**Hand-over note: warehouse visit, mobile picking robot**

The customer runs a spare-parts warehouse and can't staff its evening shift. They want a mobile order-picking robot: a self-driving base that carries one tote, with an arm, camera and gripper that pick items from the shelves into it. We would build 50 a year.

**The work**
- Items up to 2 kg and 80 mm across, lying 600 to 1,500 mm above the floor and up to 600 mm ahead of the robot.
- Arm rated 5 kg, gripper and camera included. Tool face to ISO 9409-1-50-4-M6, as they own other tools.
- Their tote is 600 x 400 x 340 mm and weighs 25 kg full. People lift it out, so its rim may stand 1,200 mm high at most.

**The building**
- It must turn round in a 1,200 mm aisle, drive at 1 m/s and take 1 in 12 ramps.
- 220 kg at most without goods.
- Dry halls, but dusty and mopped: IP54 for the arm.
- 48 V battery, six hours at an average of 200 W.

**People**
- They share the aisles, so it must notice a person on any side.
- A stop button within reach from both sides and from the picking end.
- If power fails, neither the arm nor a gripped item may drop.
- Once stopped, one person must be able to push it clear.
- Their fitters repair on site with hand tools and want few kinds of spares.

**Money**
Build cost of about 45,000 euros each, and no more than 15,000 euros of one-off tooling for the whole robot.

**Us**
We are a medium-sized machine builder with machining, welding, sheet-metal and assembly shops. Foundries, moulders, forges, printing bureaus, extruders, rubber and plastics firms, electronics makers and coaters are all within a day's drive.

The designer's answer:

**Turning, climbing and reaching**

1. **Load cases.** At the limits the robot weighs 220 + 25 = 245 kg, or 2,400 N. A 1 in 12 ramp with 2 % rolling drag asks 2,400 x (0.083 + 0.02) = 250 N. At full stretch the payload's centre, ahead of the tool face, lies about 1.05 m from the shoulder: 5 x 9.81 x 1.05 = 52 N m. With the arm's own weight I estimate 130 N m.

2. **Two driven wheels midway along the base.** The robot then turns about its middle. The farthest corner is the tray's, √(434² + 317²) = 537 mm out, so it needs 1,075 mm. With the driven axle at the rear castors the front would swing past 716 mm, and 1,430 mm is too wide.

3. **The tote lies across.** Lengthwise it would put the rear corner about 670 mm out, a circle of 1,340 mm. Across, the tray is 640 mm wide and the tote's rim stands at 710 + 340 = 1,050 mm.

4. **Bogies for the ramp.** On a rigid chassis with castors 245 mm ahead and behind, the drive wheels would hang 10 mm clear at the foot of a ramp. So each drive wheel shares a rocker with a rear castor, and the front castors are bolted to the chassis. The foot asks about 3° of the rocker's ±5°. Each 48 V gear motor gives 22 N m on a 160 mm wheel: 2 x 22 / 0.08 = 550 N against 250.

5. **The arm stands on a riser.** Straight on the cabinet, its shoulder would be at about 900 mm, below the tote's rim. The riser and its end plates lift it to 1,061 mm. Links of 408 and 376 mm then bring level fingers over 700 mm ahead of the robot at both shelf limits.

**Six joints from two sets of spares**

6. **Own joint modules.** A finished arm would be quick to buy, but fitters would swap it whole. Three large and three small modules share one construction: frameless motor, 100 to 1 hollow strain wave reducer, brake, two encoders and drive board. One size throughout fails. Large reducers and motors in the wrist add 3 x 1.6 kg at about 0.8 m, or 38 N m, which takes the shoulder to about 168 N m against its rated 140.

7. **Torque.** The large motor gives 2.4 x 100 x 0.7 = 168 N m, and the reducer bears an average of 140. The elbow needs about 60 and is set to 87. At the wrist, the 5 kg at about 0.28 m and the last joint ask about 17 N m of the small module's 24. The reducers' crossed roller bearings carry the links. The upper arm tube, 96 outside and 88 inside, sees 8 MPa at the 204 N m peak.

8. **Brakes that may slip.** A spring-driven pin drops between six arms of a star on the rotor. Caught at speed, a rigid star would shock the reducer, so wave springs hold it by friction. In the large joint: 420 N x 2 faces x 23.8 mm x 0.08 to 0.15 = 1.6 to 3.0 N m. The stretched arm asks at most 1.3.

9. **One actuator for both fingers.** A 900 N ball-screw actuator moves a grooved spool that turns two cranks, and each finger rides on a parallelogram. Each finger gets at least 450 x 15 x cos 20° / (70 x cos 5°) = 91 N. The pads open to 92 mm. The actuator's own brake keeps the grip without power.

**Energy, leads and people**

10. **Battery.** 48 V x 30 Ah = 1,440 Wh, and the duty takes 1,200. It lies low between the front castors and slides out forwards.

11. **Leads.** Supply and CAN run from board to board through the hollow shafts. Camera and gripper leads go outside in a slit conduit, so a tool can be changed without opening the joints.

12. **Safety.** Three laser scanners look out through gaps round the base. Stop buttons sit in the tray's side walls, on the cabinet and on the pendant at the picking end. A separately fused switch frees the wheel brakes.

**Shapes that 50 robots can pay for**

The tooling limit rules out dies and moulds for the large or hollow pieces.

- Joint housings, 150 of each size, and the elbow: sand-cast A356, with cores for the hollows and milled seats. Milling from solid would waste most of the block.
- Base covers in five shapes, joint caps, camera hood and tote guides: printed PA12, with bosses and ribs built in. The lid is vacuum-formed ABS over a simple tool.
- Shafts, flanges, cable tubes, upper arm, riser and hubs: turned aluminium. Clevises, palm, fingers and bridges: milled from flat bar.
- Chassis, skirts, tray and skins: laser-cut steel, bent or rolled, then coated. Upper housing: punched, as its louvres are formed on the press.
- Cabinet frame: welded 30 mm square tube.
- Bands and gaskets: cut from hose and sheet. Brake stars: laser-cut from hardened strip.
- Bought: reducers, motors, encoders, bearings, actuator, camera, gear motors, castors, scanners, controllers, battery and pendant.

**Assembly**

1. Build each joint on the bench: stator, reducer, rotor with brake, motor cover, output, encoders, board. Teach its zero there.
2. Weld and coat the chassis. Add castors and bogies from below and the electrical boxes from above, then deck and lid.
3. Bolt on the cabinet frame and fit its controllers before arm plate and tote pan roof them over.
4. Fit the riser, then join foot, joints and links, threading the harness. Close the caps last.
5. Fit camera, gripper and conduit, then skins, and tray walls with their stop buttons.
6. Slide in the battery, screw on the base covers, set in tote and pendant. Calibrate, and test stops and tipping.

For service, the battery comes out with the front covers and a side cover off, its plugs pulled and two screws undone. Radial screws under rubber bands free each link.

**Check against the brief**

- Fifty a year: met in principle; no process needs more volume.
- Aisle: met, 1,075 mm with the arm stowed over the tote.
- Speed: met by rating, 1.2 m/s.
- Ramp: met for force and rocker travel, but missed downhill, as no safe speed is set yet. Grip needs a friction of about 0.4, and stops must be gentler downhill. It must therefore descend slowly enough to stop within the scanners' fields. To be tested.
- Mass: estimated 180 kg, to be weighed.
- Tote: met; rim at 1,050 mm, and the pan is laid out for 250 N.
- Shelf reach: met on geometry, over 700 mm. Tipping to be tested.
- Item width: met, 92 mm. Item mass: the tool is estimated at 2.5 kg, which leaves 2.5 kg; to be weighed.
- Arm rating of 5 kg: the shoulder holds an estimated 130 of its 140 N m, a thin margin that is to be tested. Before that, the arm's weight must be summed from the model; if it is over, the links must get lighter. Tool face: met, four M6 on a 50 mm circle round a 31.5 mm pilot.
- 48 V and six hours at 200 W: met from a new battery. The robot heads for its dock at 15 %, after 0.85 x 1,440 / 200 = 6.1 hours; at 20 % it would be about 5.8. A battery aged to 80 % gives only 0.8 x 6.1 = 4.9 on one charge, so the robot also tops up at its dock between orders. The missing 1,200 - 0.8 x 0.85 x 1,440 = 221 Wh take about 20 minutes at 15 A, half of what the dock contacts bear. Steady picking may take 350 W, which gives about 3.5 hours from new. Whether longer spells occur is to be asked of the buyer; they would need a larger battery.
- People on any side: met by layout. A patch about 115 mm deep beside each side cover stays unseen, but the tray overhangs it by 320 - 240 = 80 mm. The 35 mm left can't hide a standing leg, about 100 mm thick. To be tested, also with someone crouching.
- Stop buttons: met by layout, on both sides and at the picking end. In the base covers the side ones would sit only 194 mm above the floor, too low for anyone standing. In the tray's side walls they sit at 655 mm, between 600 mm, the customary minimum, and the tote pan at 708 mm. They stand out 32 mm, so brushing a rack stops the robot. The pendant's sits at 462 + 118 = 580 mm in its cradle, which must go up by 25 mm; the cabinet's, at 779 mm, is high enough. Their reach is to be tested.
- Power failure: the brakes close by spring. The pin's play lets a joint sag up to 0.6°, or 11 mm at the payload's centre at full stretch. To be tested.
- Pushing by one person: rolling drag asks 0.02 x 2,400 = 48 N on the level, and the gear motors' drag comes on top; to be tested. Missed with a dead battery, which can't free the wheel brakes: they need a hand release or an outside supply.
- IP54: O-rings and gaskets are in place, but the first joint's hollow shaft opens through the riser into the vented cabinet. A sealed lead entry in the foot isn't in the model yet and must be added; then to be tested.
- Repair and spares: two module sizes and screwed joints; repair time to be tested.
- Cost and tooling: not costed; quotes must be set against the 45,000 and 15,000 euros before release. Shared modules, sand castings, printing and laser-cut sheet serve them.

Two more points stay open. The joints have software limits only, so an overrun could tear the harness: each needs a hard stop or a safety-rated limit. The camera's hood keeps the last joint within about ±100°, but the model still allows it ±175°, which must be narrowed.

**To be done next**

Work out the downhill speed, from the load that the drive wheels keep on the slope and their grip on a mopped floor. The model below doesn't have it yet, and this holds up its release.

design.py (build123d, millimetres) builds the pieces and their assembly, and ends with product, the parts list, where each made piece names the folder of its shop programs. Its other words: bodies: what moves as one, the first standing still; joins: how the copies of a body hold; joints: a tree, each at 0 in the pose drawn; stops: copies that meet at the end of a range; loops: pins that close a linkage; couples: gears, screws, belts and cables; rolls: how it runs on the floor; cables: drawn only; order: each copy with the way it comes from, and how far; show: about six seconds of the product at work; along: threaded on before the wire is fixed; carries: the load of its use; yearly: how many are made in a year; spec: the ratings, loads, sizes and flows of such a product; drives: what moves each axis; tools: tool points with their payload. Part 1 of 5:

FILE: design.py
"""Mobile order picker: a differential-drive base, a cabinet with a tote tray, and a six-axis 5 kg arm with camera and gripper."""

import functools
import math
from types import SimpleNamespace as Sizes

from build123d import *


# ---------------------------------------------------------------- arm: axes and pose
ARM_X, FOOT_Z = 259, 939  # the J1 axis, and the underside of the foot
SHOULDER_HEIGHT, SHOULDER_OFFSET = 122, 140.5
UPPER_ARM, ELBOW_OFFSET, FOREARM = 408, 121.5, 376
WRIST_OFFSET, FLANGE_OFFSET = 102.5, 94
BASE_TURN, UPPER_ARM_RISE, FOREARM_RISE, WRIST_TURN = -3, 46, -48, -10
JOINT_RANGE = 175  # each way from the arm pointing straight up
RATIO = 100

# ---------------------------------------------------------------- joint modules
# A module's z runs along its barrel toward the output, its x out through the side neck.
RUNNING_GAP, FIT_PLAY, NECK_PLAY, GLUE_PLAY, LEAD_IN = 1, 0.03, 0.08, 0.06, 0.5
BEARING_GRIP, DOWEL_GRIP, BUSH_GRIP, RING_GRIP, TUBE_GRIP = 0.012, 0.02, 0.04, 0.04, 0.06  # interference of the press fits
CLOCK_D, DOWEL_PLAY, DOWEL_ROOM = 4, 0.05, 1  # the dowels that clock each link to the next
BAND_STEP, BAND_STRETCH, WIDE_BAND, NECK_BLEND = 1.5, 1.5, 22, 3
GASKET_T, GASKET_GAP, CAP_WALL = 3, 2, 2.5
CAP_THREAD = 4.6  # how far a cap's screws enter their standoffs
CLUTCH_T, STAR_ARMS, STAR_ARM, STAR_PLAY, ROTOR_SCREWS, MAGNET_OVER = 1.5, 6, 5, 0.3, 6, 1
COVER_RIM, COVER_T, COVER_PLAY, BEARING_W, BEARING_SINK = 3.5, 11, 0.3, 7, 1.5
HEAD_RELIEF = 2  # depth of the recess in the motor cover in which the rotor's screw heads run
BEARING_PLAY, BEARING_LIP, PRELOAD_T, PRELOAD_H, PRELOAD_FREE = 0.01, 3, 0.4, 1.6, 3  # an outer ring that floats in an H7 seat, and its wave washer
TUBE_BEARING_W, AXIAL_GAP, BRIDGE_W, BRIDGE_WALL, BRIDGE_ANGLE = 4, 0.5, 10, 3.5, 157  # the cable tube's rear bearing and its bridge
RING_W, RING_GAP, READER_DEEP, READER_WIDE, READER_PITCH = 3, 0.4, 8, 18, 12  # encoders
RING_STEP, BRIDGE_H = TUBE_BEARING_W + 2 * AXIAL_GAP, RING_W + TUBE_BEARING_W + 2 * AXIAL_GAP
RING_HUB, RING_HUB_WALL, RING_SCREW, RING_FLAT, RING_ANGLE, TUBE_STEP = 4.5, 3.5, 2, 0.3, 210, 1  # the output ring's hub on the cable tube
SOLENOID_D, SOLENOID_L, SOLENOID_THREAD, PIN_D, PIN_STROKE = 12, 10.5, 8, 4, 5  # pin brake
POST_ANGLES, SOLENOID_ANGLE, READER_ANGLES, JACK_ANGLES = (60, 180, 300), 120, (275, 210), (80, 260)  # seen from the cap
BOARD_T, STUD_L, NOTCH_W, BOARD_NOTCH, LEAD_NOTCH, SIGNAL_PLUG, PEG_D = 1.6, 8, 18, 34, 6, 4.5, 3
BUS_D, BUS_Y, BUS_POLES, CAN_BESIDE, PLUG_H, PLUG_DEEP, MOTOR_PLUG_DEEP = 2.2, 13, 5, 10.8, 2.5, 5, 8  # the harness and its XT30 and JST GH sockets
LEAD_NOTCH_ANGLES = (SOLENOID_ANGLE, *READER_ANGLES)


def neck_sizes(**sizes):
    """The sizes of a neck and of the spigot that it takes."""
    s = Sizes(**{"deep": sizes["band"], **sizes})
    s.band_seat = s.neck - 2 * BAND_STEP
    s.band_bore = s.band_seat - BAND_STRETCH
    s.clock_deep = s.clock_l + 0.5 - (s.band_seat - s.spigot) / 2
    return s


def module(**sizes):
    """The sizes of one joint module, with the heights of its stack from the output back to the cap."""
    s = neck_sizes(**sizes)
    s.neck_floor = s.neck_face - s.band
    s.mouth = s.gear_od + 0.5
    s.seat = s.front - s.gear_out
    s.gear_end = s.seat - s.gear_depth
    s.input = s.seat - s.gear_in
    s.stack_top = s.input - MAGNET_OVER
    s.stack_end = s.stack_top - s.stack
    s.hub_end = s.input - s.hub
    s.clutch = 2 * (s.pin_r - PIN_D / 2 - 1)
    s.clutch_seat = s.hub_end + s.star_t + s.wave_h + (s.nested - 1) * s.wave_t
    s.cover_seat = s.hub_end - CLUTCH_T - 2
    s.cover_back = s.cover_seat - COVER_T
    s.shaft_end = s.cover_back - AXIAL_GAP - RING_W
    s.ring_z = s.shaft_end - RING_STEP
    s.tube_shoulder = s.shaft_end - AXIAL_GAP
    s.tube_seat = s.tube - TUBE_STEP
    s.tube_end = s.ring_z - RING_W - RING_HUB
    s.board_z = s.cover_seat - COVER_RIM - s.lower_post
    s.cap_seat = s.board_z - BOARD_T - s.upper_post
    s.cap_land = s.cap_l - CAP_THREAD
    s.cap_end = s.cap_seat - s.cap_land - CAP_WALL
    s.spigot_end = s.front + RUNNING_GAP + s.band
    s.web_top = s.front + s.web
    return s


LARGE = module(
    name="Large", barrel=120, front=68, rear=54, slant=10, cap_round=6,
    neck=114, neck_face=71.5, band=11, spigot=102, neck_m=4, neck_l=12, neck_n=8, clock_l=10,
    pocket_floor=48.5, pocket_z=(-34, 26), pocket_w=64, way_x=48.5,  # cable way
    gear_od=115, gear_flange=9, gear_pcd=102, gear_n=12, gear_m=4, gear_l=20, gear_body=90, gear_depth=27.5,  # size 25 reducer
    gear_out=21, gear_in=33.5, gear_bore=29, out_d=76, out_pcd=57, out_l=12, in_d=42, in_pcd=35.5,
    stator=85, stack=23, winding=5.5, rim=2.2, stator_bore=63, rotor_bore=51, hub=33, rotor_l=40,  # frameless motor
    shaft=25, shoulder=28, shaft_bore=22, bearing=37, preload=(36.6, 31), tube=21, tube_bore=16, tube_bearing=27, bridge=52, web=6, recess=72, seal=2,
    star=64, star_t=2, pin_r=29.5, pilot=43.2, wave=(51.6, 43.5), waves=4, nested=3, wave_t=0.5, wave_h=1.4, wave_free=3.3,  # brake and its slip clutch
    cover=108, cover_hub=76, post_r=49, lower_post=30, upper_post=15, cap_l=8, ring=36, board=106, board_hole=18,
    phase=1.8, inner_plug=14, outer_plug=32, motor_plug=(35, 10.5), pegs=[],  # the mouths of the sockets
)
SMALL = module(
    name="Small", barrel=84, front=50, rear=39, slant=9, cap_round=5,
    neck=78, neck_face=51.5, band=9, spigot=68, neck_m=3, neck_l=8, neck_n=6, clock_l=8,
    pocket_floor=35.5, pocket_z=(-28, 18), pocket_w=40, way_x=32.5,  # cable way
    gear_od=78, gear_flange=7, gear_pcd=71, gear_n=8, gear_m=3, gear_l=12, gear_body=64, gear_depth=28.5,  # size 17 reducer
    gear_out=20, gear_in=35.5, gear_bore=19, out_d=54, out_pcd=40, out_l=10, in_d=33, in_pcd=27.5,
    stator=60, stack=10, winding=4.5, rim=1.8, stator_bore=43, rotor_bore=33, hub=18, rotor_l=25,  # frameless motor
    shaft=20, shoulder=21.6, shaft_bore=17, bearing=32, preload=(31.6, 26.4), tube=16, tube_bore=12, tube_bearing=21, bridge=42, web=5, recess=48, seal=1.5,
    star=48, star_t=1.5, pin_r=23, pilot=32.8, wave=(39.6, 33.2), waves=4, nested=1, wave_t=0.45, wave_h=1.9, wave_free=2.6,  # brake and its slip clutch
    cover=76, cover_hub=59, post_r=34, lower_post=25, upper_post=8, cap_l=6, ring=30, board=75, board_hole=14,
    phase=1.4, inner_plug=12, outer_plug=22, motor_plug=(23, 8.5), pegs=[(18.4, 8.5)],  # the mouths of the sockets
)
# The elbow's neck takes the whole forearm's moment, in a deep socket
ROOT = neck_sizes(name="Root", neck=SMALL.neck, band=12, deep=22, spigot=64, neck_m=4, neck_l=12, neck_n=8, clock_l=10)
WAY_W, WAY_L = 10, 20  # slot from the neck to the cap's room

# ---------------------------------------------------------------- links, foot and tool flange
UPPER_TUBE, UPPER_BORE, UPPER_FLARE = 96, 88, 14
FORE_TUBE, FORE_WALL, FORE_END_WALL, FORE_END_LAP, FORE_END_COLLAR, FORE_PIN_L = 76, 3, 6, 20, 2, 8
ELBOW_BALL, ELBOW_WALL, ELBOW_NECK, ELBOW_ROOM, ELBOW_WAY = 82, 5, 72, 92, 58
ELBOW_MOUTH = ELBOW_OFFSET - LARGE.front - RUNNING_GAP
FOOT_D, FOOT_T, FOOT_PCD, FOOT_ROOM, FOOT_HOLE, DOWEL_D = 164, 13, 142, 92, 50, 6
FOOT_H = SHOULDER_HEIGHT - LARGE.front - RUNNING_GAP
RISER_D, RISER_BORE, RISER_PCD, RISER_SCREWS, RISER_HEAD, RISER_PILOT = 110, 80, 95, 6, 12, 2
RISER_FOOT_D, RISER_FOOT_T, RISER_FOOT_PCD, RISER_SINK = 160, 10, 136, 6.5
FLANGE_D, FLANGE_PILOT, FLANGE_PCD, FLANGE_BOSS, FLANGE_WALL, FLANGE_ROOM = 63, 31.5, 50, 6, 16, 58  # ISO 9409-1-50-4-M6
FLANGE_L = FLANGE_OFFSET - SMALL.front - RUNNING_GAP
CONDUIT_D, TIE_W, TIE_T = 20, 4.8, 1.3
UPPER_TIE, FORE_TIE = 176, 296  # from the shoulder and from the elbow

# ---------------------------------------------------------------- tool: z runs on from the flange, x up, the fingers open along y
CAMERA_PLATE_T, CAMERA_TOP, CAMERA_FOOT, CAMERA_W, CAMERA_H, CAMERA_DEEP = 4, 114, 47, 100, 58, 46
CAMERA_SCREWS = [(x, y) for x in (68, 103) for y in (-39, 39)]
HOOD_L, HOOD_TIP, HOOD_WALL, HOOD_BOSS, HOOD_VENT = 84, 24, 2.5, 9, (50, 10)
HOOD_WELL, HOOD_LIP, HOOD_LIP_Z = 8.5, 1.5, -30.5  # the screws' wells, and their blunt lip in the sloping floor
STRAPS_Z = (8, 28)
COUPLING_T, GRIPPER_D, GRIPPER_L, GRIPPER_WALL = 8, 75, 92, 7
INLET_Z, INLET_D, INLET_PITCH, INLET_SEAT, INLET_SINK, INLET_WALL = 64, 10, 0.75, 14, 0.7, (GRIPPER_D - SMALL.spigot) / 2  # for the gripper's connector
CONNECTOR_TAIL, CONNECTOR_TIP, ACTUATOR_SOCKET, ACTUATOR_SOCKET_Y = 8, 10, (8.5, 4.5, 4), 12
# Angled cord plugs to IEC 61076-2: thread, its length, the nut's diameter and length, and from the connector's tip to the bend and on to the cord
M8_PLUG, M12_PLUG = Sizes(m=8, thread=6, d=10, nut=9, bend=12, arm=22), Sizes(m=12, thread=8, d=15, nut=12, bend=15, arm=32)
ACTUATOR_D, ACTUATOR_L, ACTUATOR_PCD, ACTUATOR_ROD = 42, 66, 32, 8
GRIPPER_Z = CAMERA_PLATE_T + COUPLING_T
PALM_Z = GRIPPER_Z + GRIPPER_L
PALM_T, PALM_BASE, PALM_SLOT, PALM_BORE, PALM_SCREWS = 34, 10, 8.4, 25, (22, 50)
PALM_DOWELS, PALM_DOWEL_DEEP = [(0, -27), (0, 27)], 5
SENSOR_D, SENSOR_L, SENSOR_X, SENSOR_Z, BRACKET_T, BRACKET_W, BRACKET_FOOT, BRACKET_SCREWS = 12, 34, 48, 36, 2, 38, 26, (14, 16)  # from the palm's back
CRANK_PIVOT, LINK_PIVOT, PIVOT_D, LUG_R = (24, 30), (42, 22), 5, 7  # (y, z) from the palm's back
LINK_L, CRANK_T, CRANK_ARM, CRANK_KNOB, CRANK_NECK, CRANK_W = 70, 8, 15, 8, 4.5, 11
LINK_T, LINK_WEB, LINK_PLAY = 2, 11, 0.5
LINK_SHUT, LINK_OPEN, LINK_NOW = -5, 35, 20  # angles of the links from the tool's axis
LINK_MID = (LINK_SHUT + LINK_OPEN) / 2
SPOOL_D, SPOOL_NECK, SPOOL_RIM = 24, 8, 4
FINGER_L, FINGER_TIP, FINGER_SLOT, PAD_L, PAD_T = 76, 9, (11, -8), 42, 3
PAD_FACE = CRANK_PIVOT[0] + LINK_L * math.sin(math.radians(LINK_SHUT))  # inward from the finger's pivot

# ---------------------------------------------------------------- base
BASE_SIDE, BASE_CORNER_X, BASE_NOSE_X, BASE_CORNER_R, BASE_CROWN_R = 240, 324, 366, 100, 600
SKIRT_Z, SKIRT_INSET, SKIRT_T = 25, 12, 2
COVER_Z, COVER_TOP, COVER_WALL, COVER_ROUND, SEAM = 62, 221, 3, 9, 0.6
FRONT_SEAM, REAR_SEAM, FRONT_SILL, REAR_SILL, REAR_DIP, REAR_DIP_Y = 98, -214, 155, 190, 178, 152
WINDOW_T, WINDOW_LAP, WINDOW_POST, NOSE_POST, FRONT_GAP_Z, SCAN_Z, SCAN_ROOM = 3, 10, 8, 30, 182, 200, 10
STRIP_Z, STRIP_H, LID_INSET, LID_WALL, LID_DRAFT, LID_ROUND = 222, 11, 4, 3, 3, 8
CHASSIS_Z, CHASSIS_T, CHASSIS_INSET = 100, 10, 10
CHASSIS_TOP = CHASSIS_Z + CHASSIS_T
DECK_Z, DECK_T, DECK_INSET = 252, 8, 16
DECK_TOP = DECK_Z + DECK_T
BEAM_Y, BEAM_L, BEAM_T, BEAM_FLANGE, BEAM_ARCH, DECK_SCREWS_X = 126, 390, 4, 34, 62, (-175, -70, 70, 175)
DECK_SCREW_Y = BEAM_Y + 22
LUG_W, LUG_T, LUG_REACH, RIB_H, RIB_T, COVER_BRIM, STAY_X = 16, 6, 8, 24, 5, 25, 130
COVER_SINK, COVER_SINK_D, COVER_THREAD, FRONT_SCREW_X = 3.5, 9, 11, 220
SIDE_SCREW_X, REAR_SCREW_X, FRONT_REST_X, NOSE_SCREW_Y = 147, -232, 115, 130
SIDE_COVER_X = (FRONT_SEAM + REAR_SEAM) / 2
BUTTON_Z, START_X = 194, -11  # x from the side cover's middle
RECESS_AT, RECESS_L, RECESS_H, RECESS_R, RECESS_DEEP = (13, 172), 244, 92, 20, 1  # the sunk field round the start button
DOCK_W, DOCK_TOP, DOCK_BACK, DOCK_SCREWS = 84, 160, -322, [(-331, -50), (-331, 50)]
LID_SCREWS = [(x, y) for x in (-300, 300) for y in (-60, 60)]
STRIP_LEAD_X, STRIP_LEAD_HOLE = -160, 5
WHEEL_D, WHEEL_W, WHEEL_Y, HUB_D, HUB_WEB, HUB_RIM, HUB_BORE, HUB_PCD, HUB_SCREWS = 160, 40, 200, 130, 8, 8, 20, 36, 6
MOTOR_D, MOTOR_L, MOTOR_FLANGE, MOTOR_PILOT, MOTOR_PCD, MOTOR_OUT, MOTOR_OUT_D = 80, 125, 90, 64, 78, 42, 50
# Each rocker is a bogie with a drive wheel at its head and a rear castor under its tail; the front castors are fast to the chassis
ROCKER_Y, ROCKER_T, ROCKER_BOSS, ROCKER_ARM, ROCKER_SWING, ROCKER_NOSE, ROCKER_HEEL = 152, 20, 48, 135, 5, 70, 26
ROCKER_BELLY, ROCKER_TAIL, ROCKER_ROOM, TAIL_SCREW_X, TAIL_THREAD = 18, 24, 3, 18, 17
CLEVIS_L, CLEVIS_W, CLEVIS_H, CLEVIS_FLOOR, CLEVIS_SCREWS, CLEVIS_PIN = 44, 48, 51, 9, (30, 37), 16
BUSH_D, BUSH_L, BUSH_FLANGE, BUSH_FLANGE_T = 22, 12, 28, 3  # flanged bush to ISO 2795
BUSH_PLAY = 0.05  # on the pivot pin, after sizing
CLEVIS_GAP = ROCKER_T + 2 * BUSH_FLANGE_T + 0.2
CASTOR_X, CASTOR_Y, CASTOR_D, CASTOR_W, CASTOR_TRAIL = 245, 163, 75, 32, 20  # as far out as they can swivel inside the skirt
CASTOR_PLATE, CASTOR_PLATE_T, CASTOR_HOLES = (86, 78), 6, (66, 58)
# Place and heading. Their fields overlap all round, but for a corner 115 deep against each side cover, mostly under the tray
SCANNERS = {"left": (256, 176, 90), "right": (256, -176, -90), "rear": (-304, 0, 180)}
SCANNER_W, SCANNER_H, SCANNER_CASE, SCANNER_R, SCANNER_PITCH = 80, 80, 34, 10, 56
SCANNER_PLATE_T, SCANNER_EARS, SCANNER_THREAD = 3, [(-28, -49), (-28, 49)], 9
SCANNER_LEADS = [(-16, -20), (0, -13), (16, -6)]  # where they leave its back
TUB_Z, TUB_T, TUB_R, TUB_PLAY, CROSS_BAR = 50, 4, 5, 2, 14  # the battery's tub, sunk between the front castors
BATTERY_PIN, BATTERY_PIN_L, BATTERY_PIN_Y, BATTERY_PIN_Z, BATTERY_GRIP = 10, 12, 60, 26, (100, 24, 20)
FEEDS, FEED_D, FEED_PLACES = {"supply": (22, 0), "safety": (22, -80)}, 50, 12  # cable ways from the base into the cabinet

# ---------------------------------------------------------------- cabinet and tray
FLOOR_Z, FLOOR_T, SKIN_T, SKIN_R = 268, 4, 1.5, 2
EDGE_BREAK, LIP_BREAK = 0.3, 0.2  # on cut edges that a hand meets, and on the louvres' lips
FLOOR_TOP = FLOOR_Z + FLOOR_T
PLINTH_Z, PLINTH_SEAM, PLINTH_RAKE = 261, 276, 14
CABINET_SIDE, CABINET_SEAM, CABINET_WAIST, CABINET_TOP = 245, 130, 440, 780
REAR_CORNER, REAR_END, FRONT_CORNER, FRONT_END = -322, (-362, 102), 380, (430, 205)
CABINET_BOLTS, SPACER_D = [(x, y) for x in (-280, 145, 280) for y in (-190, 190)], 24
VENT_L, VENT_W, VENT_PITCH, VENTS, VENT_Z = 70, 4, 17, 9, 370
PRY_X, PRY_SLOT = 64, (24, 5)
LOUVRE_L, LOUVRE_W, LOUVRE_H, LOUVRE_PITCH, LOUVRES, LOUVRE_Z, LOUVRE_SPREAD = 66, 13, 6, 22, 11, 628, 112
TUBE, TUBE_WALL, TUBE_R, POST_CAP_T = 30, 2, 3, 8  # frame
POST_Y = CABINET_SIDE - SKIN_T - TUBE / 2
TOWER_X = (CABINET_SEAM + TUBE / 2, FRONT_CORNER - SKIN_T - TUBE / 2)
TOWER_MID = sum(TOWER_X) / 2
REAR_POST_X, MIDDLE_POST_X = -300, 90
ARM_PLATE_T, PANEL_T, HOUSING_LIP, LIP_SCREWS_X = 15, 3, 22, (-70, 70)
ARM_PLATE_TOP = CABINET_TOP - SKIN_T
POST_TOP = ARM_PLATE_TOP - ARM_PLATE_T - POST_CAP_T
POST_HOLES_Z, SKIN_HOLE_Z, RAIL_HOLES_X, RAIL_SIDE_X = (470, 610, 735), 478, (-170, 0, 170), (-110, 110)
TOP_STOP_AT, GLAND_AT, TOP_BUTTON_AT, PANEL_HOLE, GLAND_HOLE, PANEL_POCKET = (216, -198), (272, -198), (345, -157), 22.3, 25.3, 48
MAIN_SWITCH_Z = 310
RELEASE_X, RELEASE_Z = 255, 400  # the wheel brakes' release, in the left side
SIDE_STOP_X, SIDE_STOP_Z, STOP_LEAD_HOLE = 47, 655, 12  # the stop buttons in the tray's side walls, ahead of the tote's grips
FAN, FAN_T, FAN_PITCH, FAN_PLATE_H, FAN_PLATE_T, FAN_Z = 92, 25, 82.5, 130, 2, 600
TOTE_X, TOTE_Z, TOTE_L, TOTE_W, TOTE_H, TOTE_RIM, TOTE_BAND, TOTE_WALL = -180, 710, 600, 400, 340, 15, 34, 2.5
TOTE_END_RIBS, TOTE_SIDE_RIBS, TOTE_GRIP, TOTE_RIB_Z = (108, 162, 184), (90, 180, 262, 284), 124, 18
TRAY_X, TRAY_SIDE, TRAY_Z, TRAY_T, TRAY_R = (-434, 97), 320, (490, 813), 2, 2
TRAY_SCREWS_X, TRAY_SCREW_Z = (-242, -170, -64, 64, 170, 242), 789  # x from the wall's middle
TRAY_BRIM, TRAY_FOOT = 40, 24  # folds along the walls' lower edges
END_TOP, END_LIP, END_SCREWS_Y, END_SCREW_Z, CORNER_LIP, CORNER_SCREW_Y, CORNER_SCREWS_Z = 768, 16, (-110, 110), 750, 28, 303, (506, 750)
RAIL_TOP = TOTE_Z - TRAY_T
RAIL_X = (REAR_POST_X - TUBE / 2, CABINET_SEAM)
STOP_BACK, STOP_TOP, STOP_LIP, STOP_L, STOP_FOOT, STOP_SCREWS_Y = -417, 836, 24, 600, 21, (-200, 0, 200)
STOP_HOLE, STOP_PITCH, STOP_HOLES, STOP_ROWS = 6, 30, 19, (786, 803, 820)
GUIDE_PLAY, GUIDE_L, GUIDE_W, GUIDE_H, GUIDE_RISE, GUIDE_FOOT, GUIDE_SOLE, GUIDE_LAND = 3, 50, 12.5, 60, 24, 13, 10, 6
PENDANT_W, PENDANT_H, PENDANT_T, PENDANT_GRIP, PENDANT_Z, PENDANT_CORNER = 355, 235, 54, 14, 462, 62
CRADLE_W, CRADLE_H, CRADLE_LIP, CRADLE_EAR, CRADLE_SCREWS = 200, 200, 45, 18, [(y, z) for y in (-80, 80) for z in (510, 640)]
PENDANT_STOP_Y, PENDANT_STOP_SINK, WELL_D = 149, 8, 44
PENDANT_LEAD_AT, PENDANT_SOCKET, PENDANT_PLUG_Z, PENDANT_PLUG_NOSE = (415, -195), 16, 14, 26
CORD_D, CORD_AT, CORD_COIL, CORD_TURNS = 6, (409, 217), 36, 16  # the pendant's spiral cord
DIN_X, DIN_L = 90, 400  # 35 x 7.5 top-hat rail to EN 60715

# Bought boxes: middle, length, width, height, screw, and columns and rows of sockets. Those in the base pass under the lid's edge, and stand outside the scanners' fields
BOXES = {
    "Battery": Sizes(at=(189, 0), z=TUB_Z + TUB_T, l=260, w=200, h=166, m=6, ports=(7, 1)),
    "Wheel drive": Sizes(at=(-165, 0), z=CHASSIS_TOP, l=160, w=80, h=75, m=4, ports=(5, 3)),
    "Base controller": Sizes(at=(-165, -82), z=CHASSIS_TOP, l=160, w=80, h=80, m=4, ports=(5, 3)),
    "Power box": Sizes(at=(-165, 82), z=CHASSIS_TOP, l=160, w=80, h=110, m=4, ports=(5, 3)),
    "Arm controller": Sizes(at=(-143, 0), z=FLOOR_TOP, l=240, w=320, h=230, m=4, ports=(17, 2)),
    "Vision computer": Sizes(at=(254, 0), z=FLOOR_TOP, l=150, w=250, h=90, m=4, ports=(13, 2)),
}
BATTERY = BOXES["Battery"]
BOX_FOOT, BOX_FOOT_T, PORT_PITCH, PORT_DEEP, DOCK_PORT_Z = 16, 2, 16, 3, 18
# Units on the top-hat rail: place along it, width, and plugs at each side
RAIL_UNITS = {"Safety relay": (-118, 112, 13), "Converter 24 V": (-28, 60, 4), "Converter 12 V": (26, 40, 4), "Network switch": (75, 50, 4)}
RAIL_UNIT_L, RAIL_UNIT_H, TERMINAL_X, TERMINAL_Z, TERMINAL_PITCH = 90, 110, 38, 85, 8

# ---------------------------------------------------------------- threads and screws
PITCH = {2.5: 0.45, 3: 0.5, 4: 0.7, 5: 0.8, 6: 1, 8: 1.25}
CLEAR = {2.5: 2.9, 3: 3.4, 4: 4.5, 5: 5.5, 6: 6.6, 8: 9}
CAP_HEAD = {2.5: 4.5, 3: 5.5, 4: 7, 5: 8.5, 6: 10, 8: 13}
BUTTON_HEAD = {3: 5.7, 4: 7.6, 5: 9.5, 6: 10.5, 8: 14}
KEY = {2.5: 2, 3: 2.5, 4: 3, 5: 4, 6: 5, 8: 6}
CLINCH_NUT = {4: (5.4, 7.9, 2), 6: (8.7, 11, 4)}  # hole, body and height
CLINCH_HOLE = CLINCH_NUT[4][0]
RIVET_NUT_HOLE, RIVET_NUT_HEAD, RIVET_NUT_L, RIVET_NUT_THREAD = 6, 7, 10, 4.5  # M4, small countersunk head
SUNK_HEAD, SUNK_BELOW = 2.24, 0.2  # ISO 10642 head over its thread, and how far it lies under a round face


# ================================================================ features used throughout
ON_END = (Align.CENTER, Align.CENTER, Align.MIN)
CUT = Mode.SUBTRACT
TURNED_OVER = Rot(180, 0, 0)


def sin(degrees):
    return math.sin(math.radians(degrees))


def cos(degrees):
    return math.cos(math.radians(degrees))


def tan(degrees):
    return math.tan(math.radians(degrees))


def polar(r, angle):
    return r * cos(angle), r * sin(angle)


def bolt_circle(pcd, count):
    """Evenly spaced places that straddle the x axis."""
    return [polar(pcd / 2, (k + 0.5) * 360 / count) for k in range(count)]


def corners(dx, dy, x=0, y=0):
    return [(x + i * dx / 2, y + j * dy / 2) for i in (-1, 1) for j in (-1, 1)]


def both_sides(points):
    return [(x, side * y) for x, y in points for side in (-1, 1)]


def at_height(points, z):
    return [Pos(x, y, z) for x, y in points]


def from_below(points, z):
    return [p * TURNED_OVER for p in at_height(points, z)]


def rod(d, z0, z1, mode=Mode.ADD):
    with Locations((0, 0, (z0 + z1) / 2)):
        Cylinder(d / 2, abs(z1 - z0), mode=mode)


def block(x0, x1, y0, y1, z0, z1, mode=Mode.ADD):
    with Locations(((x0 + x1) / 2, (y0 + y1) / 2, (z0 + z1) / 2)):
        Box(abs(x1 - x0), abs(y1 - y0), abs(z1 - z0), mode=mode)


def drill(places, d, depth):
    """Plain holes, each going down its place's own z."""
    with Locations(*places):
        rod(d, 0, -depth, CUT)


def tap(places, m, depth):
    """Blind threads, with the core hole three pitches deeper."""
    drill(places, m, depth)
    drill(places, m - PITCH[m], depth + 3 * PITCH[m])


def ream(places, d, depth):
    """Blind reamed holes, with the drilled hole a little deeper."""
    drill(places, d, depth)
    drill(places, d - 0.2, depth + 0.6)


def countersink(places, m):
    with Locations(*[p * Pos(0, 0, -SUNK_BELOW - (SUNK_HEAD - 1) * m / 2) for p in places]):
        Cone(m / 2, m / 2 + m, m, align=ON_END, mode=CUT)


def radial(d, z, count):
    """Places round a diameter, each with its z pointing outward."""
    return [Rot(0, 0, (k + 0.5) * 360 / count) * Pos(d / 2, 0, z) * Rot(0, 90, 0) for k in range(count)]


def shape(points, plane=Plane.XY):
    """A face through corners (x, y) or (x, y, radius)."""
    path = []
    for before, here, after in zip([points[-1], *points], points, [*points[1:], points[0]]):
        p, r = Vector(*here[:2]), here[2] if len(here) > 2 else 0
        u, v = (Vector(*before[:2]) - p).normalized(), (Vector(*after[:2]) - p).normalized()
        half = u.get_angle(v) / 2
        path.append((p + u * (r / tan(half)), p + (u + v).normalized() * (r / sin(half) - r), p + v * (r / tan(half))) if r else (p, None, p))
    edges = []
    for (start, middle, end), following in zip(path, [*path[1:], path[0]]):
        if middle is not None:
            edges.append(Edge.make_three_point_arc(start, middle, end))
        if (following[0] - end).length > 1e-6:
            edges.append(Edge.make_line(end, following[0]))
    face = Face(Wire(edges))
    return plane.location * (face if face.normal_at().Z > 0 else -face)


def shifted(points, by, closed=False):
    """A polyline moved to its left."""
    ps, out = [Vector(*p[:2]) for p in points], []
    for k, p in enumerate(ps):
        ways = [(b - a).normalized() for a, b, there in ((ps[k - 1], p, closed or k), (p, ps[(k + 1) % len(ps)], closed or k < len(ps) - 1)) if there]
        u, v = ways[0], ways[-1]
        q = p + Vector(-u.Y - v.Y, u.X + v.X) * (by / (1 + u.dot(v)))
        out.append((q.X, q.Y))
    return out


def folded(points, t, r, plane=Plane.XY):
    """The section of bent sheet: its outside runs anticlockwise through the points; r is the inside radius, unless a point gives its own."""
    radii = [0, *[p[2] if len(p) > 2 else r for p in points[1:-1]], 0]
    outside = [(*p[:2], q and q + t) for p, q in zip(points, radii)]
    inside = [(*p, q) for p, q in zip(shifted(points, t), radii)]
    return shape(outside + inside[::-1], plane)


def cut_edges(sheet):
    """The rims of the two sides of a plate or bent sheet, but for its round holes."""
    rest, rims = list(sheet.faces().sort_by(SortBy.AREA)), []
    for _ in range(2):
        side = [rest.pop()]
        for face in side:
            for edge in face.edges():
                other = next(f for f in rest + side if f != face and edge in f.edges())
                if other.normal_at(edge @ 0.5).dot(face.normal_at(edge @ 0.5)) < 0.9:
                    rims += [edge] * (not edge.is_closed)
                elif other in rest:
                    rest.remove(other)
                    side.append(other)
    return rims


def deburred(sheet):
    with BuildPart() as part:
        add(sheet)
        chamfer(cut_edges(part.part), EDGE_BREAK)
    return part.part


def chamfered(outline):
    """A turned outline of (r, z) or (r, z, chamfer), with its chamfers drawn out."""
    points = []
    for before, here, after in zip([outline[-1], *outline], outline, [*outline[1:], outline[0]]):
        p = Vector(*here[:2])
        ends = [p + (Vector(*n[:2]) - p).normalized() * here[2] for n in (before, after)] if len(here) > 2 else [p]
        points += [(q.X, q.Y) for q in ends]
    return points


def turn(outline, mode=Mode.ADD):
    revolve(shape(chamfered(outline), Plane.XZ), Axis.Z, mode=mode)


def plain_ring(outer, inner, z0, z1):
    with BuildPart() as ring:
        rod(outer, z0, z1)
        rod(inner, z0, z1, CUT)
    return ring.part


def key_socket(m, z, depth, key=None):
    with BuildSketch(Plane.XY.offset(z)) as hexagon:
        RegularPolygon((key or KEY[m]) / 2, 6, major_radius=False)
    extrude(hexagon.sketch, -depth, mode=CUT)


# ================================================================ standard parts
def make_cap_screw(m, length):
    with BuildPart() as screw:
        turn([(0, -length), (m / 2, -length, 0.1 * m), (m / 2, 0), (CAP_HEAD[m] / 2, 0), (CAP_HEAD[m] / 2, m, 0.1 * m), (0, m)])
        key_socket(m, m, 0.55 * m)
    return screw.part


def make_button_screw(m, length):
    r, high = BUTTON_HEAD[m] / 2, 0.55 * m
    with BuildPart() as screw:
        turn([(0, -length), (m / 2, -length, 0.1 * m), (m / 2, 0), (r, 0), (r, 0.2 * high), (0.8 * r, 0.7 * high), (0.55 * r, high), (0, high)])
        key_socket(m, high, 0.3 * m)
    return screw.part


def make_sunk_screw(m, length):
    with BuildPart() as screw:
        turn([(0, -length), (m / 2, -length, 0.1 * m), (m / 2, -(SUNK_HEAD - 1) * m / 2), (SUNK_HEAD * m / 2, 0), (0, 0)])
        key_socket(m, 0, 0.4 * m)
    return screw.part


def make_dowel(d, length):
    with BuildPart() as pin:
        turn([(0, 0), (d / 2, 0, 0.1 * d), (d / 2, length, 0.1 * d), (0, length)])
    return pin.part


def make_set_screw(m, length):
    with BuildPart() as screw:
        turn([(0, -length), (m / 2, -length, 0.12 * m), (m / 2, 0), (0, 0)])
        key_socket(m, 0, 0.5 * m, m / 2)
    return screw.part


def make_standoff(length, stud):
    with BuildPart() as post:
        with BuildSketch():
            RegularPolygon(5.5 / 2, 6, major_radius=False)
        extrude(amount=length)
        rod(3, 0, -stud)
        drill([Pos(0, 0, length)], 3, 5.2)
    return post.part


def make_clinch_nut(m):
    hole, body, high = CLINCH_NUT[m]
    with BuildPart() as nut:
        turn([(m / 2, -0.9), (hole / 2, -0.9), (hole / 2, 0), (body / 2, 0), (body / 2, high), (m / 2, high)])
    return nut.part


def rivet_nut_outside():
    return [(RIVET_NUT_HOLE / 2, -RIVET_NUT_L), (RIVET_NUT_HOLE / 2, (RIVET_NUT_HOLE - RIVET_NUT_HEAD) / 2), (RIVET_NUT_HEAD / 2, 0)]


def make_rivet_nut():
    neck = RIVET_NUT_THREAD - RIVET_NUT_L
    with BuildPart() as nut:
        turn([*rivet_nut_outside(), (2.35, 0), (2.35, neck), (2, neck), (2, -RIVET_NUT_L)])
    return nut.part


def make_panel_nut(thread, panel):
    with BuildPart() as nut:
        with BuildSketch(Plane.XY.offset(-panel)):
            RegularPolygon(thread / 2 + 2.5, 6, major_radius=False)
            Circle(thread / 2, mode=CUT)
        extrude(amount=-5)
    return nut.part


# ================================================================ joint modules: made pieces
def neck_place(face):
    """The face of a side neck, with z pointing out of it."""
    return Pos(face, 0, 0) * Rot(0, 90, 0)


def neck_screws(s):
    return radial(s.band_seat, -s.band / 2, s.neck_n)


def clock_place(s, neck):
    """Where a spigot's dowel stands, with z pointing outward."""
    return neck * Pos(s.spigot / 2, 0, -s.band / 2) * Rot(0, 90, 0)


def clock_slot_depth(s):
    return (s.band + CLOCK_D) / 2 + 0.5


def clock_slot(s, neck):
    """The spigot's dowel slides into it, so that the link goes on one way only."""
    with Locations(neck):
        block(s.spigot / 2 - 1, s.band_seat / 2 + 1, -(CLOCK_D + DOWEL_PLAY) / 2, (CLOCK_D + DOWEL_PLAY) / 2, -clock_slot_depth(s), 0, CUT)


def socket(s, place, band=True):
    """What every neck has: a bore for the next spigot, a seat for the band, and under it the dowel's slot and countersunk screw holes."""
    cutter = [(0, -s.deep), (s.spigot / 2, -s.deep), (s.spigot / 2, -LEAD_IN), (s.spigot / 2 + LEAD_IN, 0), (0, 0)]
    add(place * Solid.revolve(shape(cutter, Plane.XZ), 360, Axis.Z), mode=CUT)
    clock_slot(s, place)
    if band:
        add(place * plain_ring(s.neck + 3 * NECK_BLEND, s.band_seat, -s.band, 0), mode=CUT)
    drill([place * p for p in neck_screws(s)], CLEAR[s.neck_m], (s.band_seat - s.spigot) / 2 + 1)
    countersink([place * p for p in neck_screws(s)], s.neck_m)


def spigot_thread(s):
    return s.neck_l + SUNK_BELOW - (s.band_seat - s.spigot) / 2 + 1.5 * PITCH[s.neck_m]


def rear_plane(s, further=0):
    """The slanted joint between housing and cap, with z toward the cap."""
    return Plane(Pos(0, 0, -s.rear) * Rot(0, s.slant, 0) * TURNED_OVER).offset(further)


def post_points(s):
    return [polar(s.post_r, a) for a in POST_ANGLES]


def gear_thread(s):
    return s.gear_l - s.gear_flange + 1.5 * PITCH[s.gear_m]


def housing_bores(s):
    """Diameter and floor of each step, from the output end: mouth, reducer seat, stator seat, room for the windings."""
    return [(s.mouth, s.seat), (s.gear_body + FIT_PLAY, s.gear_end - 0.5), (s.stator + GLUE_PLAY, s.stack_end), (s.stator - 2 * s.rim + 1, s.cover_seat)]


def blend_neck(body):
    fillet([e for e in body.edges() if e.geom_type not in (GeomType.LINE, GeomType.CIRCLE)], NECK_BLEND)


def housing_body(s, stock=0):
    with BuildPart() as body:
        rod(s.barrel, s.cap_end, s.front + stock)
        with Locations(Rot(0, 90, 0)):
            rod(s.neck, 0, s.neck_face + stock)
        blend_neck(body)
    return body.part


def harness_pocket(s):
    """Room in the neck for the harness to turn."""
    return shape([(y, z, 12) for y, z in ((-s.pocket_w / 2, s.pocket_z[0]), (s.pocket_w / 2, s.pocket_z[0]), (s.pocket_w / 2, s.pocket_z[1]),
                                          (-s.pocket_w / 2, s.pocket_z[1]))], Plane.YZ.offset(s.pocket_floor))


def housing(s):
    (mouth, seat), (gear, gear_end), (stator, stack_end), (windings, back) = housing_bores(s)
    with BuildPart() as part:
        add(housing_body(s))
        split(bisect_by=rear_plane(s), keep=Keep.BOTTOM)
        turn([(0, s.front), (mouth / 2 + LEAD_IN, s.front), (mouth / 2, s.front - LEAD_IN), (mouth / 2, seat), (gear / 2, seat, LEAD_IN), (gear / 2, gear_end),
              (stator / 2, gear_end, LEAD_IN), (stator / 2, stack_end), (windings / 2, stack_end), (windings / 2, back), (s.cover / 2, back), (s.cover / 2, s.cap_end), (0, s.cap_end)], CUT)
        socket(s, neck_place(s.neck_face))
        extrude(harness_pocket(s), s.neck_floor - s.pocket_floor, mode=CUT)
        with BuildSketch(Plane.XY.offset(s.cover_seat)):  # the harness's way on to the board
            with Locations((s.way_x, 0)):
                SlotOverall(WAY_L, WAY_W, rotation=90)
        extrude(amount=s.stack_end - 1.5 - s.cover_seat, mode=CUT)
        tap(at_height(bolt_circle(s.gear_pcd, s.gear_n), s.seat), s.gear_m, gear_thread(s))
        tap(from_below(post_points(s), s.cover_seat), 3, STUD_L - COVER_RIM + 1)
    return part.part


def seal_groove(s):
    """Root radius, lower edge and width of the groove for the output's O-ring."""
    return round(s.mouth - 1.72 * s.seal) / 2, s.front - 4.5, 1.35 * s.seal


def output_flange_outline(s):
    rim, spigot, skirt = s.mouth / 2 - 0.2, (s.spigot - NECK_PLAY) / 2, s.front - 6
    bore = (s.tube + TUBE_STEP) / 2
    return [(bore, s.front), (s.out_d / 2 + 0.01, s.front), (s.out_d / 2 + 0.01, s.front - 3, 0.3), (s.gear_body / 2 + 1, s.front - 3), (s.gear_body / 2 + 1, skirt),
            (rim, skirt, 0.3), (rim, s.front + RUNNING_GAP, 0.3), (spigot, s.front + RUNNING_GAP), (spigot, s.spigot_end - 0.2, LEAD_IN),
            (s.recess / 2, s.spigot_end - 0.2), (s.recess / 2, s.web_top), (bore, s.web_top, 0.3)]


def output_neck(s):
    """The face of the neck that takes a module's output."""
    return Pos(0, 0, s.front + RUNNING_GAP) * TURNED_OVER


def output_dowel(s, z):
    """The dowel that clocks the flange: it is pressed into the flange's web, and slides into the reducer."""
    return Pos(s.out_pcd / 2, 0, z)


def output_flange(s):
    root, low, wide = seal_groove(s)
    with BuildPart() as part:
        turn(output_flange_outline(s))
        add(plain_ring(s.mouth, 2 * root, low, low + wide), mode=CUT)
        drill(at_height(bolt_circle(s.out_pcd, s.gear_n), s.web_top), CLEAR[s.gear_m], s.web)
        drill([output_dowel(s, s.web_top)], CLOCK_D - DOWEL_GRIP, s.web)
        tap(radial(s.spigot, s.front + RUNNING_GAP + s.band / 2, s.neck_n), s.neck_m, spigot_thread(s))
        ream([clock_place(s, output_neck(s))], CLOCK_D - DOWEL_GRIP, s.clock_deep)
    return part.part


def cable_tube_outline(s):
    """From the rear: seats of the output's encoder ring and of the bearing, the length that runs clear inside the rotor, press fit in the output flange, collar."""
    bore, r, grip = s.tube_bore / 2, s.tube / 2, (s.tube + TUBE_STEP + TUBE_GRIP) / 2
    seat, journal = (s.tube_seat - FIT_PLAY) / 2, (s.tube_seat + BEARING_GRIP) / 2
    return [(bore, s.tube_end, 0.3), (seat, s.tube_end, 0.3), (seat, s.ring_z), (journal, s.ring_z + AXIAL_GAP), (journal, s.tube_shoulder), (r, s.tube_shoulder),
            (r, s.front - 1), (grip, s.front + 1), (grip, s.web_top), (r + 3, s.web_top), (r + 3, s.web_top + 1.5), (bore, s.web_top + 1.5, 1)]


def ring_screw(s):
    """On the cable tube's flat, with z pointing outward."""
    return Pos(s.tube_seat / 2 - RING_FLAT, 0, s.ring_z - RING_W - RING_SCREW) * Rot(0, 90, 0)


def cable_tube(s):
    with BuildPart() as part:
        turn(cable_tube_outline(s))
        block(ring_screw(s).position.X, s.tube, -s.tube, s.tube, s.tube_end, s.ring_z - RING_W, CUT)
    return part.part


def rotor_shaft_outline(s):
    """From the rear: seat and shoulder of the bearing, pilot for the brake's star, collar, seat of the magnets, and the wave generator's pilot."""
    bore, pilot, hub, seat = s.shaft_bore / 2, (s.gear_bore - FIT_PLAY) / 2, (s.rotor_bore - GLUE_PLAY) / 2, (s.shaft + BEARING_GRIP) / 2
    collar, shoulder = s.stack_end - MAGNET_OVER, s.cover_seat - BEARING_SINK
    return [(bore, s.shaft_end, 0.3), (seat, s.shaft_end, LEAD_IN), (seat, shoulder), (s.shoulder / 2, shoulder), (s.shoulder / 2, s.hub_end),
            (s.pilot / 2, s.hub_end, 0.3), (s.pilot / 2, s.clutch_seat), (s.clutch / 2, s.clutch_seat), (s.clutch / 2, collar), (hub, collar),
            (hub, s.input, 0.3), (pilot, s.input), (pilot, s.input + 2, 0.3), (bore, s.input + 2, 0.3)]


def rotor_shaft(s):
    with BuildPart() as part:
        turn(rotor_shaft_outline(s))
        drill(at_height(bolt_circle(s.in_pcd, ROTOR_SCREWS), s.input), CLEAR[3], s.hub)
    return part.part


def brake_star(s):
    """Hardened strip, greased, and held by friction between wave spring and bronze clutch ring, so that it slips if the power fails and the pin falls in at speed."""
    with BuildPart() as part:
        with BuildSketch():
            Circle(s.clutch / 2)
            with PolarLocations(0, STAR_ARMS, 180 / STAR_ARMS):
                Rectangle(s.star / 2, STAR_ARM, align=(Align.MIN, Align.CENTER))
            Circle((s.pilot + STAR_PLAY) / 2, mode=CUT)
        extrude(amount=s.star_t)
    return part.part


def clutch_ring(s):
    with BuildPart() as part:
        with BuildSketch():
            Circle(s.clutch / 2)
            Circle((s.shoulder + STAR_PLAY) / 2, mode=CUT)
            with Locations(*bolt_circle(s.in_pcd, ROTOR_SCREWS)):
                Circle(CLEAR[3] / 2, mode=CUT)
        extrude(amount=CLUTCH_T)
    return part.part


def motor_cover_outline(s):
    """The reducer locates the rotor. The rear bearing's outer ring slides in this seat, and a wave washer lies between it and the lip."""
    rim, seat, lip = (s.cover - COVER_PLAY) / 2, (s.bearing + BEARING_PLAY) / 2, s.bearing / 2 - BEARING_LIP
    relief, floor = max(s.bearing / 2, s.in_pcd / 2 + 3) + 1, BEARING_SINK + BEARING_W + PRELOAD_H  # the relief is clear of the rotor's screw heads
    return [(relief, 0), (rim, 0, LEAD_IN), (rim, COVER_RIM), (s.cover_hub / 2, COVER_RIM), (s.cover_hub / 2, COVER_T, 0.3), (lip, COVER_T),
            (lip, floor), (seat, floor), (seat, HEAD_RELIEF, 0.3), (relief, HEAD_RELIEF)]


def bridge_screws(s):
    return [(side * s.bridge / 2, 0) for side in (-1, 1)]


def bridge_threads(s):
    return [Rot(0, 0, BRIDGE_ANGLE) * p for p in at_height(bridge_screws(s), COVER_T)]


def reader_screws(s, angle):
    return [Rot(0, 0, angle) * Pos(s.ring / 2 + RING_GAP + READER_DEEP - 3, side * READER_PITCH / 2, 0) for side in (-1, 1)]


def jack_threads(s):
    return [Pos(*polar(s.post_r, a), COVER_RIM) for a in JACK_ANGLES]


def motor_cover(s):
    """Carries the rear bearing, the brake, the bridge and both readers; its z points to the cap. The bearing centres it before the standoffs clamp it.
    Two screws in its jack threads lift it off the bearing, and with it the motor's encoder ring off the shaft."""
    with BuildPart() as part:
        turn(motor_cover_outline(s))
        extrude(shape([(s.star / 2 + 1, -NOTCH_W / 2, 4), (s.cover, -NOTCH_W / 2), (s.cover, NOTCH_W / 2), (s.star / 2 + 1, NOTCH_W / 2, 4)]), COVER_T, mode=CUT)
        drill(at_height(post_points(s), COVER_RIM), CLEAR[3], COVER_RIM)
        drill(jack_threads(s), 3, COVER_RIM)
        drill(bridge_threads(s), 3, COVER_T)
        drill([Pos(*polar(s.pin_r, SOLENOID_ANGLE), COVER_T)], SOLENOID_THREAD, COVER_T)
        tap([Pos(0, 0, COVER_T) * p for a in READER_ANGLES for p in reader_screws(s, a)], 2.5, 5)
    return part.part

def bridge_plan(s):
    with BuildSketch() as plan:
        Circle(s.tube_bearing / 2 + BRIDGE_WALL)
        SlotCenterToCenter(s.bridge, BRIDGE_W)
        fillet([v for v in plan.vertices() if abs(v.Y) > 1 and abs(v.X) < s.ring / 2], 3.5)
    return plan.sketch


def bridge(s):
    """Stands on the motor cover astride the motor's ring, and holds the cable tube's bearing right at the output's ring. The bearing centres it before it is screwed down."""
    with BuildPart() as part:
        extrude(bridge_plan(s), BRIDGE_H)
        rod(s.ring + 2, 0, BRIDGE_H - TUBE_BEARING_W, CUT)
        rod(s.tube_bearing + BEARING_PLAY, 0, BRIDGE_H, CUT)
        chamfer([e for e in part.edges().group_by(Axis.Z)[-1].filter_by(GeomType.CIRCLE) if e.is_closed], 0.3)
        drill(at_height(bridge_screws(s), BRIDGE_H), CLEAR[3], BRIDGE_H)
    return part.part


def cap(s):
    r = s.barrel / 2
    with BuildPart() as part:
        revolve(shape([(0, 0), (r, 0), (r, s.cap_end, s.cap_round), (0, s.cap_end)], Plane.XZ), Axis.Z)
        revolve(shape([(0, 0), (r - CAP_WALL, 0), (r - CAP_WALL, s.cap_end + CAP_WALL, s.cap_round - CAP_WALL), (0, s.cap_end + CAP_WALL)], Plane.XZ), Axis.Z, mode=CUT)
        split(bisect_by=rear_plane(s, GASKET_GAP), keep=Keep.TOP)
        with Locations(*post_points(s)):
            rod(9, s.cap_end + 1, s.cap_seat)
            rod(CLEAR[3], s.cap_end, s.cap_seat, CUT)
            rod(BUTTON_HEAD[3] + 0.7, s.cap_end, s.cap_seat - s.cap_land, CUT)
    return part.part


def cap_gasket(s):
    """Closed-cell EPDM foam; the cap squeezes it by a third."""
    with BuildPart() as part:
        with BuildSketch():
            for r, mode in ((s.barrel / 2, Mode.ADD), (s.cover / 2 + 0.5, CUT)):
                SlotOverall(2 * r / cos(s.slant), 2 * r, mode=mode)
        extrude(amount=GASKET_T)
    return part.part


def drive_board(s):
    r = s.board / 2
    with BuildPart() as part:
        with BuildSketch():
            Circle(r)
            Circle(s.board_hole / 2, mode=CUT)
            with Locations((r, 0)):
                RectangleRounded(2 * (r - s.way_x + WAY_W / 2), BOARD_NOTCH, 2, mode=CUT)
            with Locations(*[polar(r - 1, a) for a in LEAD_NOTCH_ANGLES]):
                Circle(LEAD_NOTCH / 2, mode=CUT)
            with Locations(*post_points(s)):
                Circle(3.2 / 2, mode=CUT)
            for peg in s.pegs:
                with Locations(peg):
                    Circle(PEG_D / 2, mode=CUT)
        extrude(amount=BOARD_T)
    return part.part


def make_large_housing():
    return housing(LARGE)


def make_small_housing():
    return housing(SMALL)


def make_large_output_flange():
    return output_flange(LARGE)


def make_small_output_flange():
    return output_flange(SMALL)


def make_large_cable_tube():
    return cable_tube(LARGE)


def make_small_cable_tube():
    return cable_tube(SMALL)


def make_large_rotor_shaft():
    return rotor_shaft(LARGE)


def make_small_rotor_shaft():
    return rotor_shaft(SMALL)


def make_large_brake_star():
    return brake_star(LARGE)


def make_small_brake_star():
    return brake_star(SMALL)


def make_large_clutch_ring():
    return clutch_ring(LARGE)


def make_small_clutch_ring():
    return clutch_ring(SMALL)


def make_large_motor_cover():
    return motor_cover(LARGE)


def make_small_motor_cover():
    return motor_cover(SMALL)


def make_large_bridge():
    return bridge(LARGE)


def make_small_bridge():
    return bridge(SMALL)


def make_large_cap():
    return cap(LARGE)


def make_small_cap():
    return cap(SMALL)


def make_large_cap_gasket():
    return cap_gasket(LARGE)


def make_small_cap_gasket():
    return cap_gasket(SMALL)


def make_large_drive_board():
    return drive_board(LARGE)


def make_small_drive_board():
    return drive_board(SMALL)


def make_large_band():
    return plain_ring(LARGE.neck, LARGE.band_bore, -LARGE.band, 0)


def make_small_band():
    return plain_ring(SMALL.neck, SMALL.band_bore, -SMALL.band, 0)


def make_root_band():
    return plain_ring(ROOT.neck, ROOT.band_bore, -ROOT.band, 0)


def make_wide_band():
    return plain_ring(LARGE.neck, LARGE.band_bore, -LARGE.band, WIDE_BAND - LARGE.band)


# ================================================================ joint modules: bought units, in the module's coordinates
def make_reducer_case(s):
    with BuildPart() as case:
        turn([(s.gear_bore / 2 + 3.5, s.gear_end), (s.gear_body / 2, s.gear_end, 0.8), (s.gear_body / 2, s.seat), (s.gear_od / 2, s.seat, 0.3),
              (s.gear_od / 2, s.seat + s.gear_flange, 0.3),
              (s.gear_body / 2, s.seat + s.gear_flange), (s.gear_body / 2, s.front - 4, 0.8), (s.out_d / 2 + 0.3, s.front - 4), (s.out_d / 2 + 0.3, s.seat + 2),
              (s.gear_bore / 2 + 3.5, s.seat + 2)])
        drill(at_height(bolt_circle(s.gear_pcd, s.gear_n), s.seat + s.gear_flange), s.gear_m + 0.5, s.gear_flange)
    return case.part


def make_reducer_output(s):
    """The inner ring of the crossed roller bearing."""
    with BuildPart() as ring:
        turn([(s.gear_bore / 2 + 3.3, s.seat + 2.2), (s.out_d / 2, s.seat + 2.2), (s.out_d / 2, s.front, LEAD_IN), (s.gear_bore / 2 + 3.3, s.front)])
        drill(at_height(bolt_circle(s.out_pcd, s.gear_n), s.front), s.gear_m, 2 * s.gear_m)
        drill([output_dowel(s, s.front)], CLOCK_D + DOWEL_PLAY, s.clock_l - s.web + DOWEL_ROOM)
    return ring.part


def make_wave_generator(s):
    with BuildPart() as shaft:
        turn([(s.gear_bore / 2, s.input, 0.3), (s.in_d / 2, s.input), (s.in_d / 2, s.gear_end - 0.2), (s.gear_bore / 2 + 3.1, s.gear_end - 0.2),
              (s.gear_bore / 2 + 3.1, s.front - 1), (s.gear_bore / 2, s.front - 1)])
        drill(from_below(bolt_circle(s.in_pcd, ROTOR_SCREWS), s.input), 3, 6.5)
    return shaft.part


def make_stator(s):
    with BuildPart() as stack:
        turn([(s.stator_bore / 2, s.stack_end), (s.stator / 2, s.stack_end, LEAD_IN), (s.stator / 2, s.stack_top), (s.stator_bore / 2, s.stack_top)])
        with PolarLocations(s.stator_bore / 2, 18):  # slot mouths
            block(-1.2, 1.2, -0.6, 0.6, s.stack_end, s.stack_top, CUT)
    return stack.part


def make_windings(s):
    outer, inner = s.stator / 2 - s.rim, s.stator_bore / 2 + 1.3
    with BuildPart() as coils:
        for z, way in ((s.stack_top, 1), (s.stack_end, -1)):
            turn([(inner, z), (outer, z), (outer, z + way * s.winding, 1.3), (inner, z + way * s.winding, 1.3)])
    return coils.part


def make_magnet_rotor(s):
    outer, low, high = s.stator_bore / 2 - 0.6, s.stack_end - MAGNET_OVER, s.stack_top + MAGNET_OVER
    with BuildPart() as rotor:
        turn([(s.rotor_bore / 2, low), (outer, low), (outer, high), (s.rotor_bore / 2, high)])
        with PolarLocations(outer, 16):  # between the magnets
            block(-2, 2, -0.3, 0.3, low, high, CUT)
    return rotor.part


def make_bearing_inner(s):
    return plain_ring(s.shaft + 3.8, s.shaft, 0, BEARING_W)


def make_bearing_outer(s):
    return plain_ring(s.bearing, s.shaft + 4, 0, BEARING_W)


def make_tube_bearing_inner(s):
    return plain_ring(s.tube_seat + 2.4, s.tube_seat, 0, TUBE_BEARING_W)


def make_tube_bearing_outer(s):
    return plain_ring(s.tube_bearing, s.tube_seat + 2.6, 0, TUBE_BEARING_W)


def waved_ring(diameters, waves, t, high):
    rise = (high - t) / 2
    rims = [Edge.make_spline([(*polar(d / 2, a), rise + rise * cos(waves * a)) for a in range(0, 360, 10)], periodic=True) for d in diameters]
    with BuildPart() as ring:
        extrude(Face.make_surface_from_curves(*rims), t, dir=(0, 0, 1))
    return ring.part


def make_wave_spring(s):
    """At its working height. Free, the nest of them is still lower than the pilot, which so centres the star before the clutch ring is drawn down."""
    return waved_ring(s.wave, s.waves, s.wave_t, s.wave_h)


def make_bearing_spring(s):
    return waved_ring(s.preload, 3, PRELOAD_T, PRELOAD_H)


def make_output_seal(s):
    with BuildPart() as seal:
        Torus(seal_groove(s)[0] + s.seal / 2, s.seal / 2)
    return seal.part


def make_motor_ring(s):
    """Its steel hub is pressed on against the bearing's inner ring."""
    bore, hub = (s.shaft + BEARING_GRIP - RING_GRIP) / 2, s.shaft / 2 + 1.9
    track, end = s.shaft_end + RING_W, s.cover_seat - BEARING_SINK - BEARING_W
    with BuildPart() as ring:
        turn([(bore, s.shaft_end), (s.ring / 2, s.shaft_end), (s.ring / 2, track), (hub, track), (hub, end), (bore, end, 0.3)])
    return ring.part


def ring_thread(s):
    return ring_screw(s) * Pos(0, 0, RING_FLAT + RING_HUB_WALL)


def make_output_ring(s):
    """Slides on to the cable tube until its nose meets the bearing's inner ring; a set screw in its hub bears on the flat, at 0.2 N m and with thread locker."""
    bore, track, nose = s.tube_seat / 2, s.ring_z - RING_W, s.ring_z + AXIAL_GAP
    with BuildPart() as ring:
        turn([(bore, s.tube_end), (bore + RING_HUB_WALL, s.tube_end), (bore + RING_HUB_WALL, track), (s.ring / 2, track), (s.ring / 2, s.ring_z), (bore + 1, s.ring_z),
              (bore + 1, nose), (bore, nose, 0.2)])
        drill([ring_thread(s)], 3, RING_HUB_WALL + 1)
    return ring.part


def make_reader(s, level):
    """Level 0 reads the motor's ring, level 1 the output's; it stands on the motor cover."""
    face = s.ring / 2 + RING_GAP
    with BuildPart() as reader:
        block(face, face + READER_DEEP, -READER_WIDE / 2, READER_WIDE / 2, 0, 4)
        block(face, face + READER_DEEP, -3.4, 3.4, 0, AXIAL_GAP + RING_W + level * (RING_STEP + RING_W) + 0.5)
        drill([Pos(0, 0, 4) * p for p in reader_screws(s, 0)], CLEAR[2.5], 4)
    return reader.part


def make_solenoid():
    """Its spring pushes the pin out between the star's arms; current draws it back."""
    with BuildPart() as coil:
        turn([(PIN_D / 2 + 0.05, -COVER_T), (SOLENOID_THREAD / 2, -COVER_T), (SOLENOID_THREAD / 2, 0), (SOLENOID_D / 2, 0), (SOLENOID_D / 2, SOLENOID_L, LEAD_IN), (0, SOLENOID_L),
              (0, 7), (3.05, 7), (3.05, 4 - PIN_STROKE), (PIN_D / 2 + 0.05, 4 - PIN_STROKE)])
    return coil.part


def make_brake_pin():
    with BuildPart() as pin:
        turn([(0, -COVER_T), (PIN_D / 2, -COVER_T, 0.3), (PIN_D / 2, 4), (3, 4), (3, 7), (0, 7)])
    return pin.part


# ================================================================ links, foot, riser and tool flange
UPPER_TUBE_L = UPPER_ARM - 2 * LARGE.neck_face
FORE_TUBE_L = FOREARM - ELBOW_NECK - SMALL.neck_face - 2 * FORE_END_COLLAR
RISER_Z = ARM_PLATE_TOP + RISER_FOOT_T
RISER_L = FOOT_Z - RISER_HEAD - RISER_Z
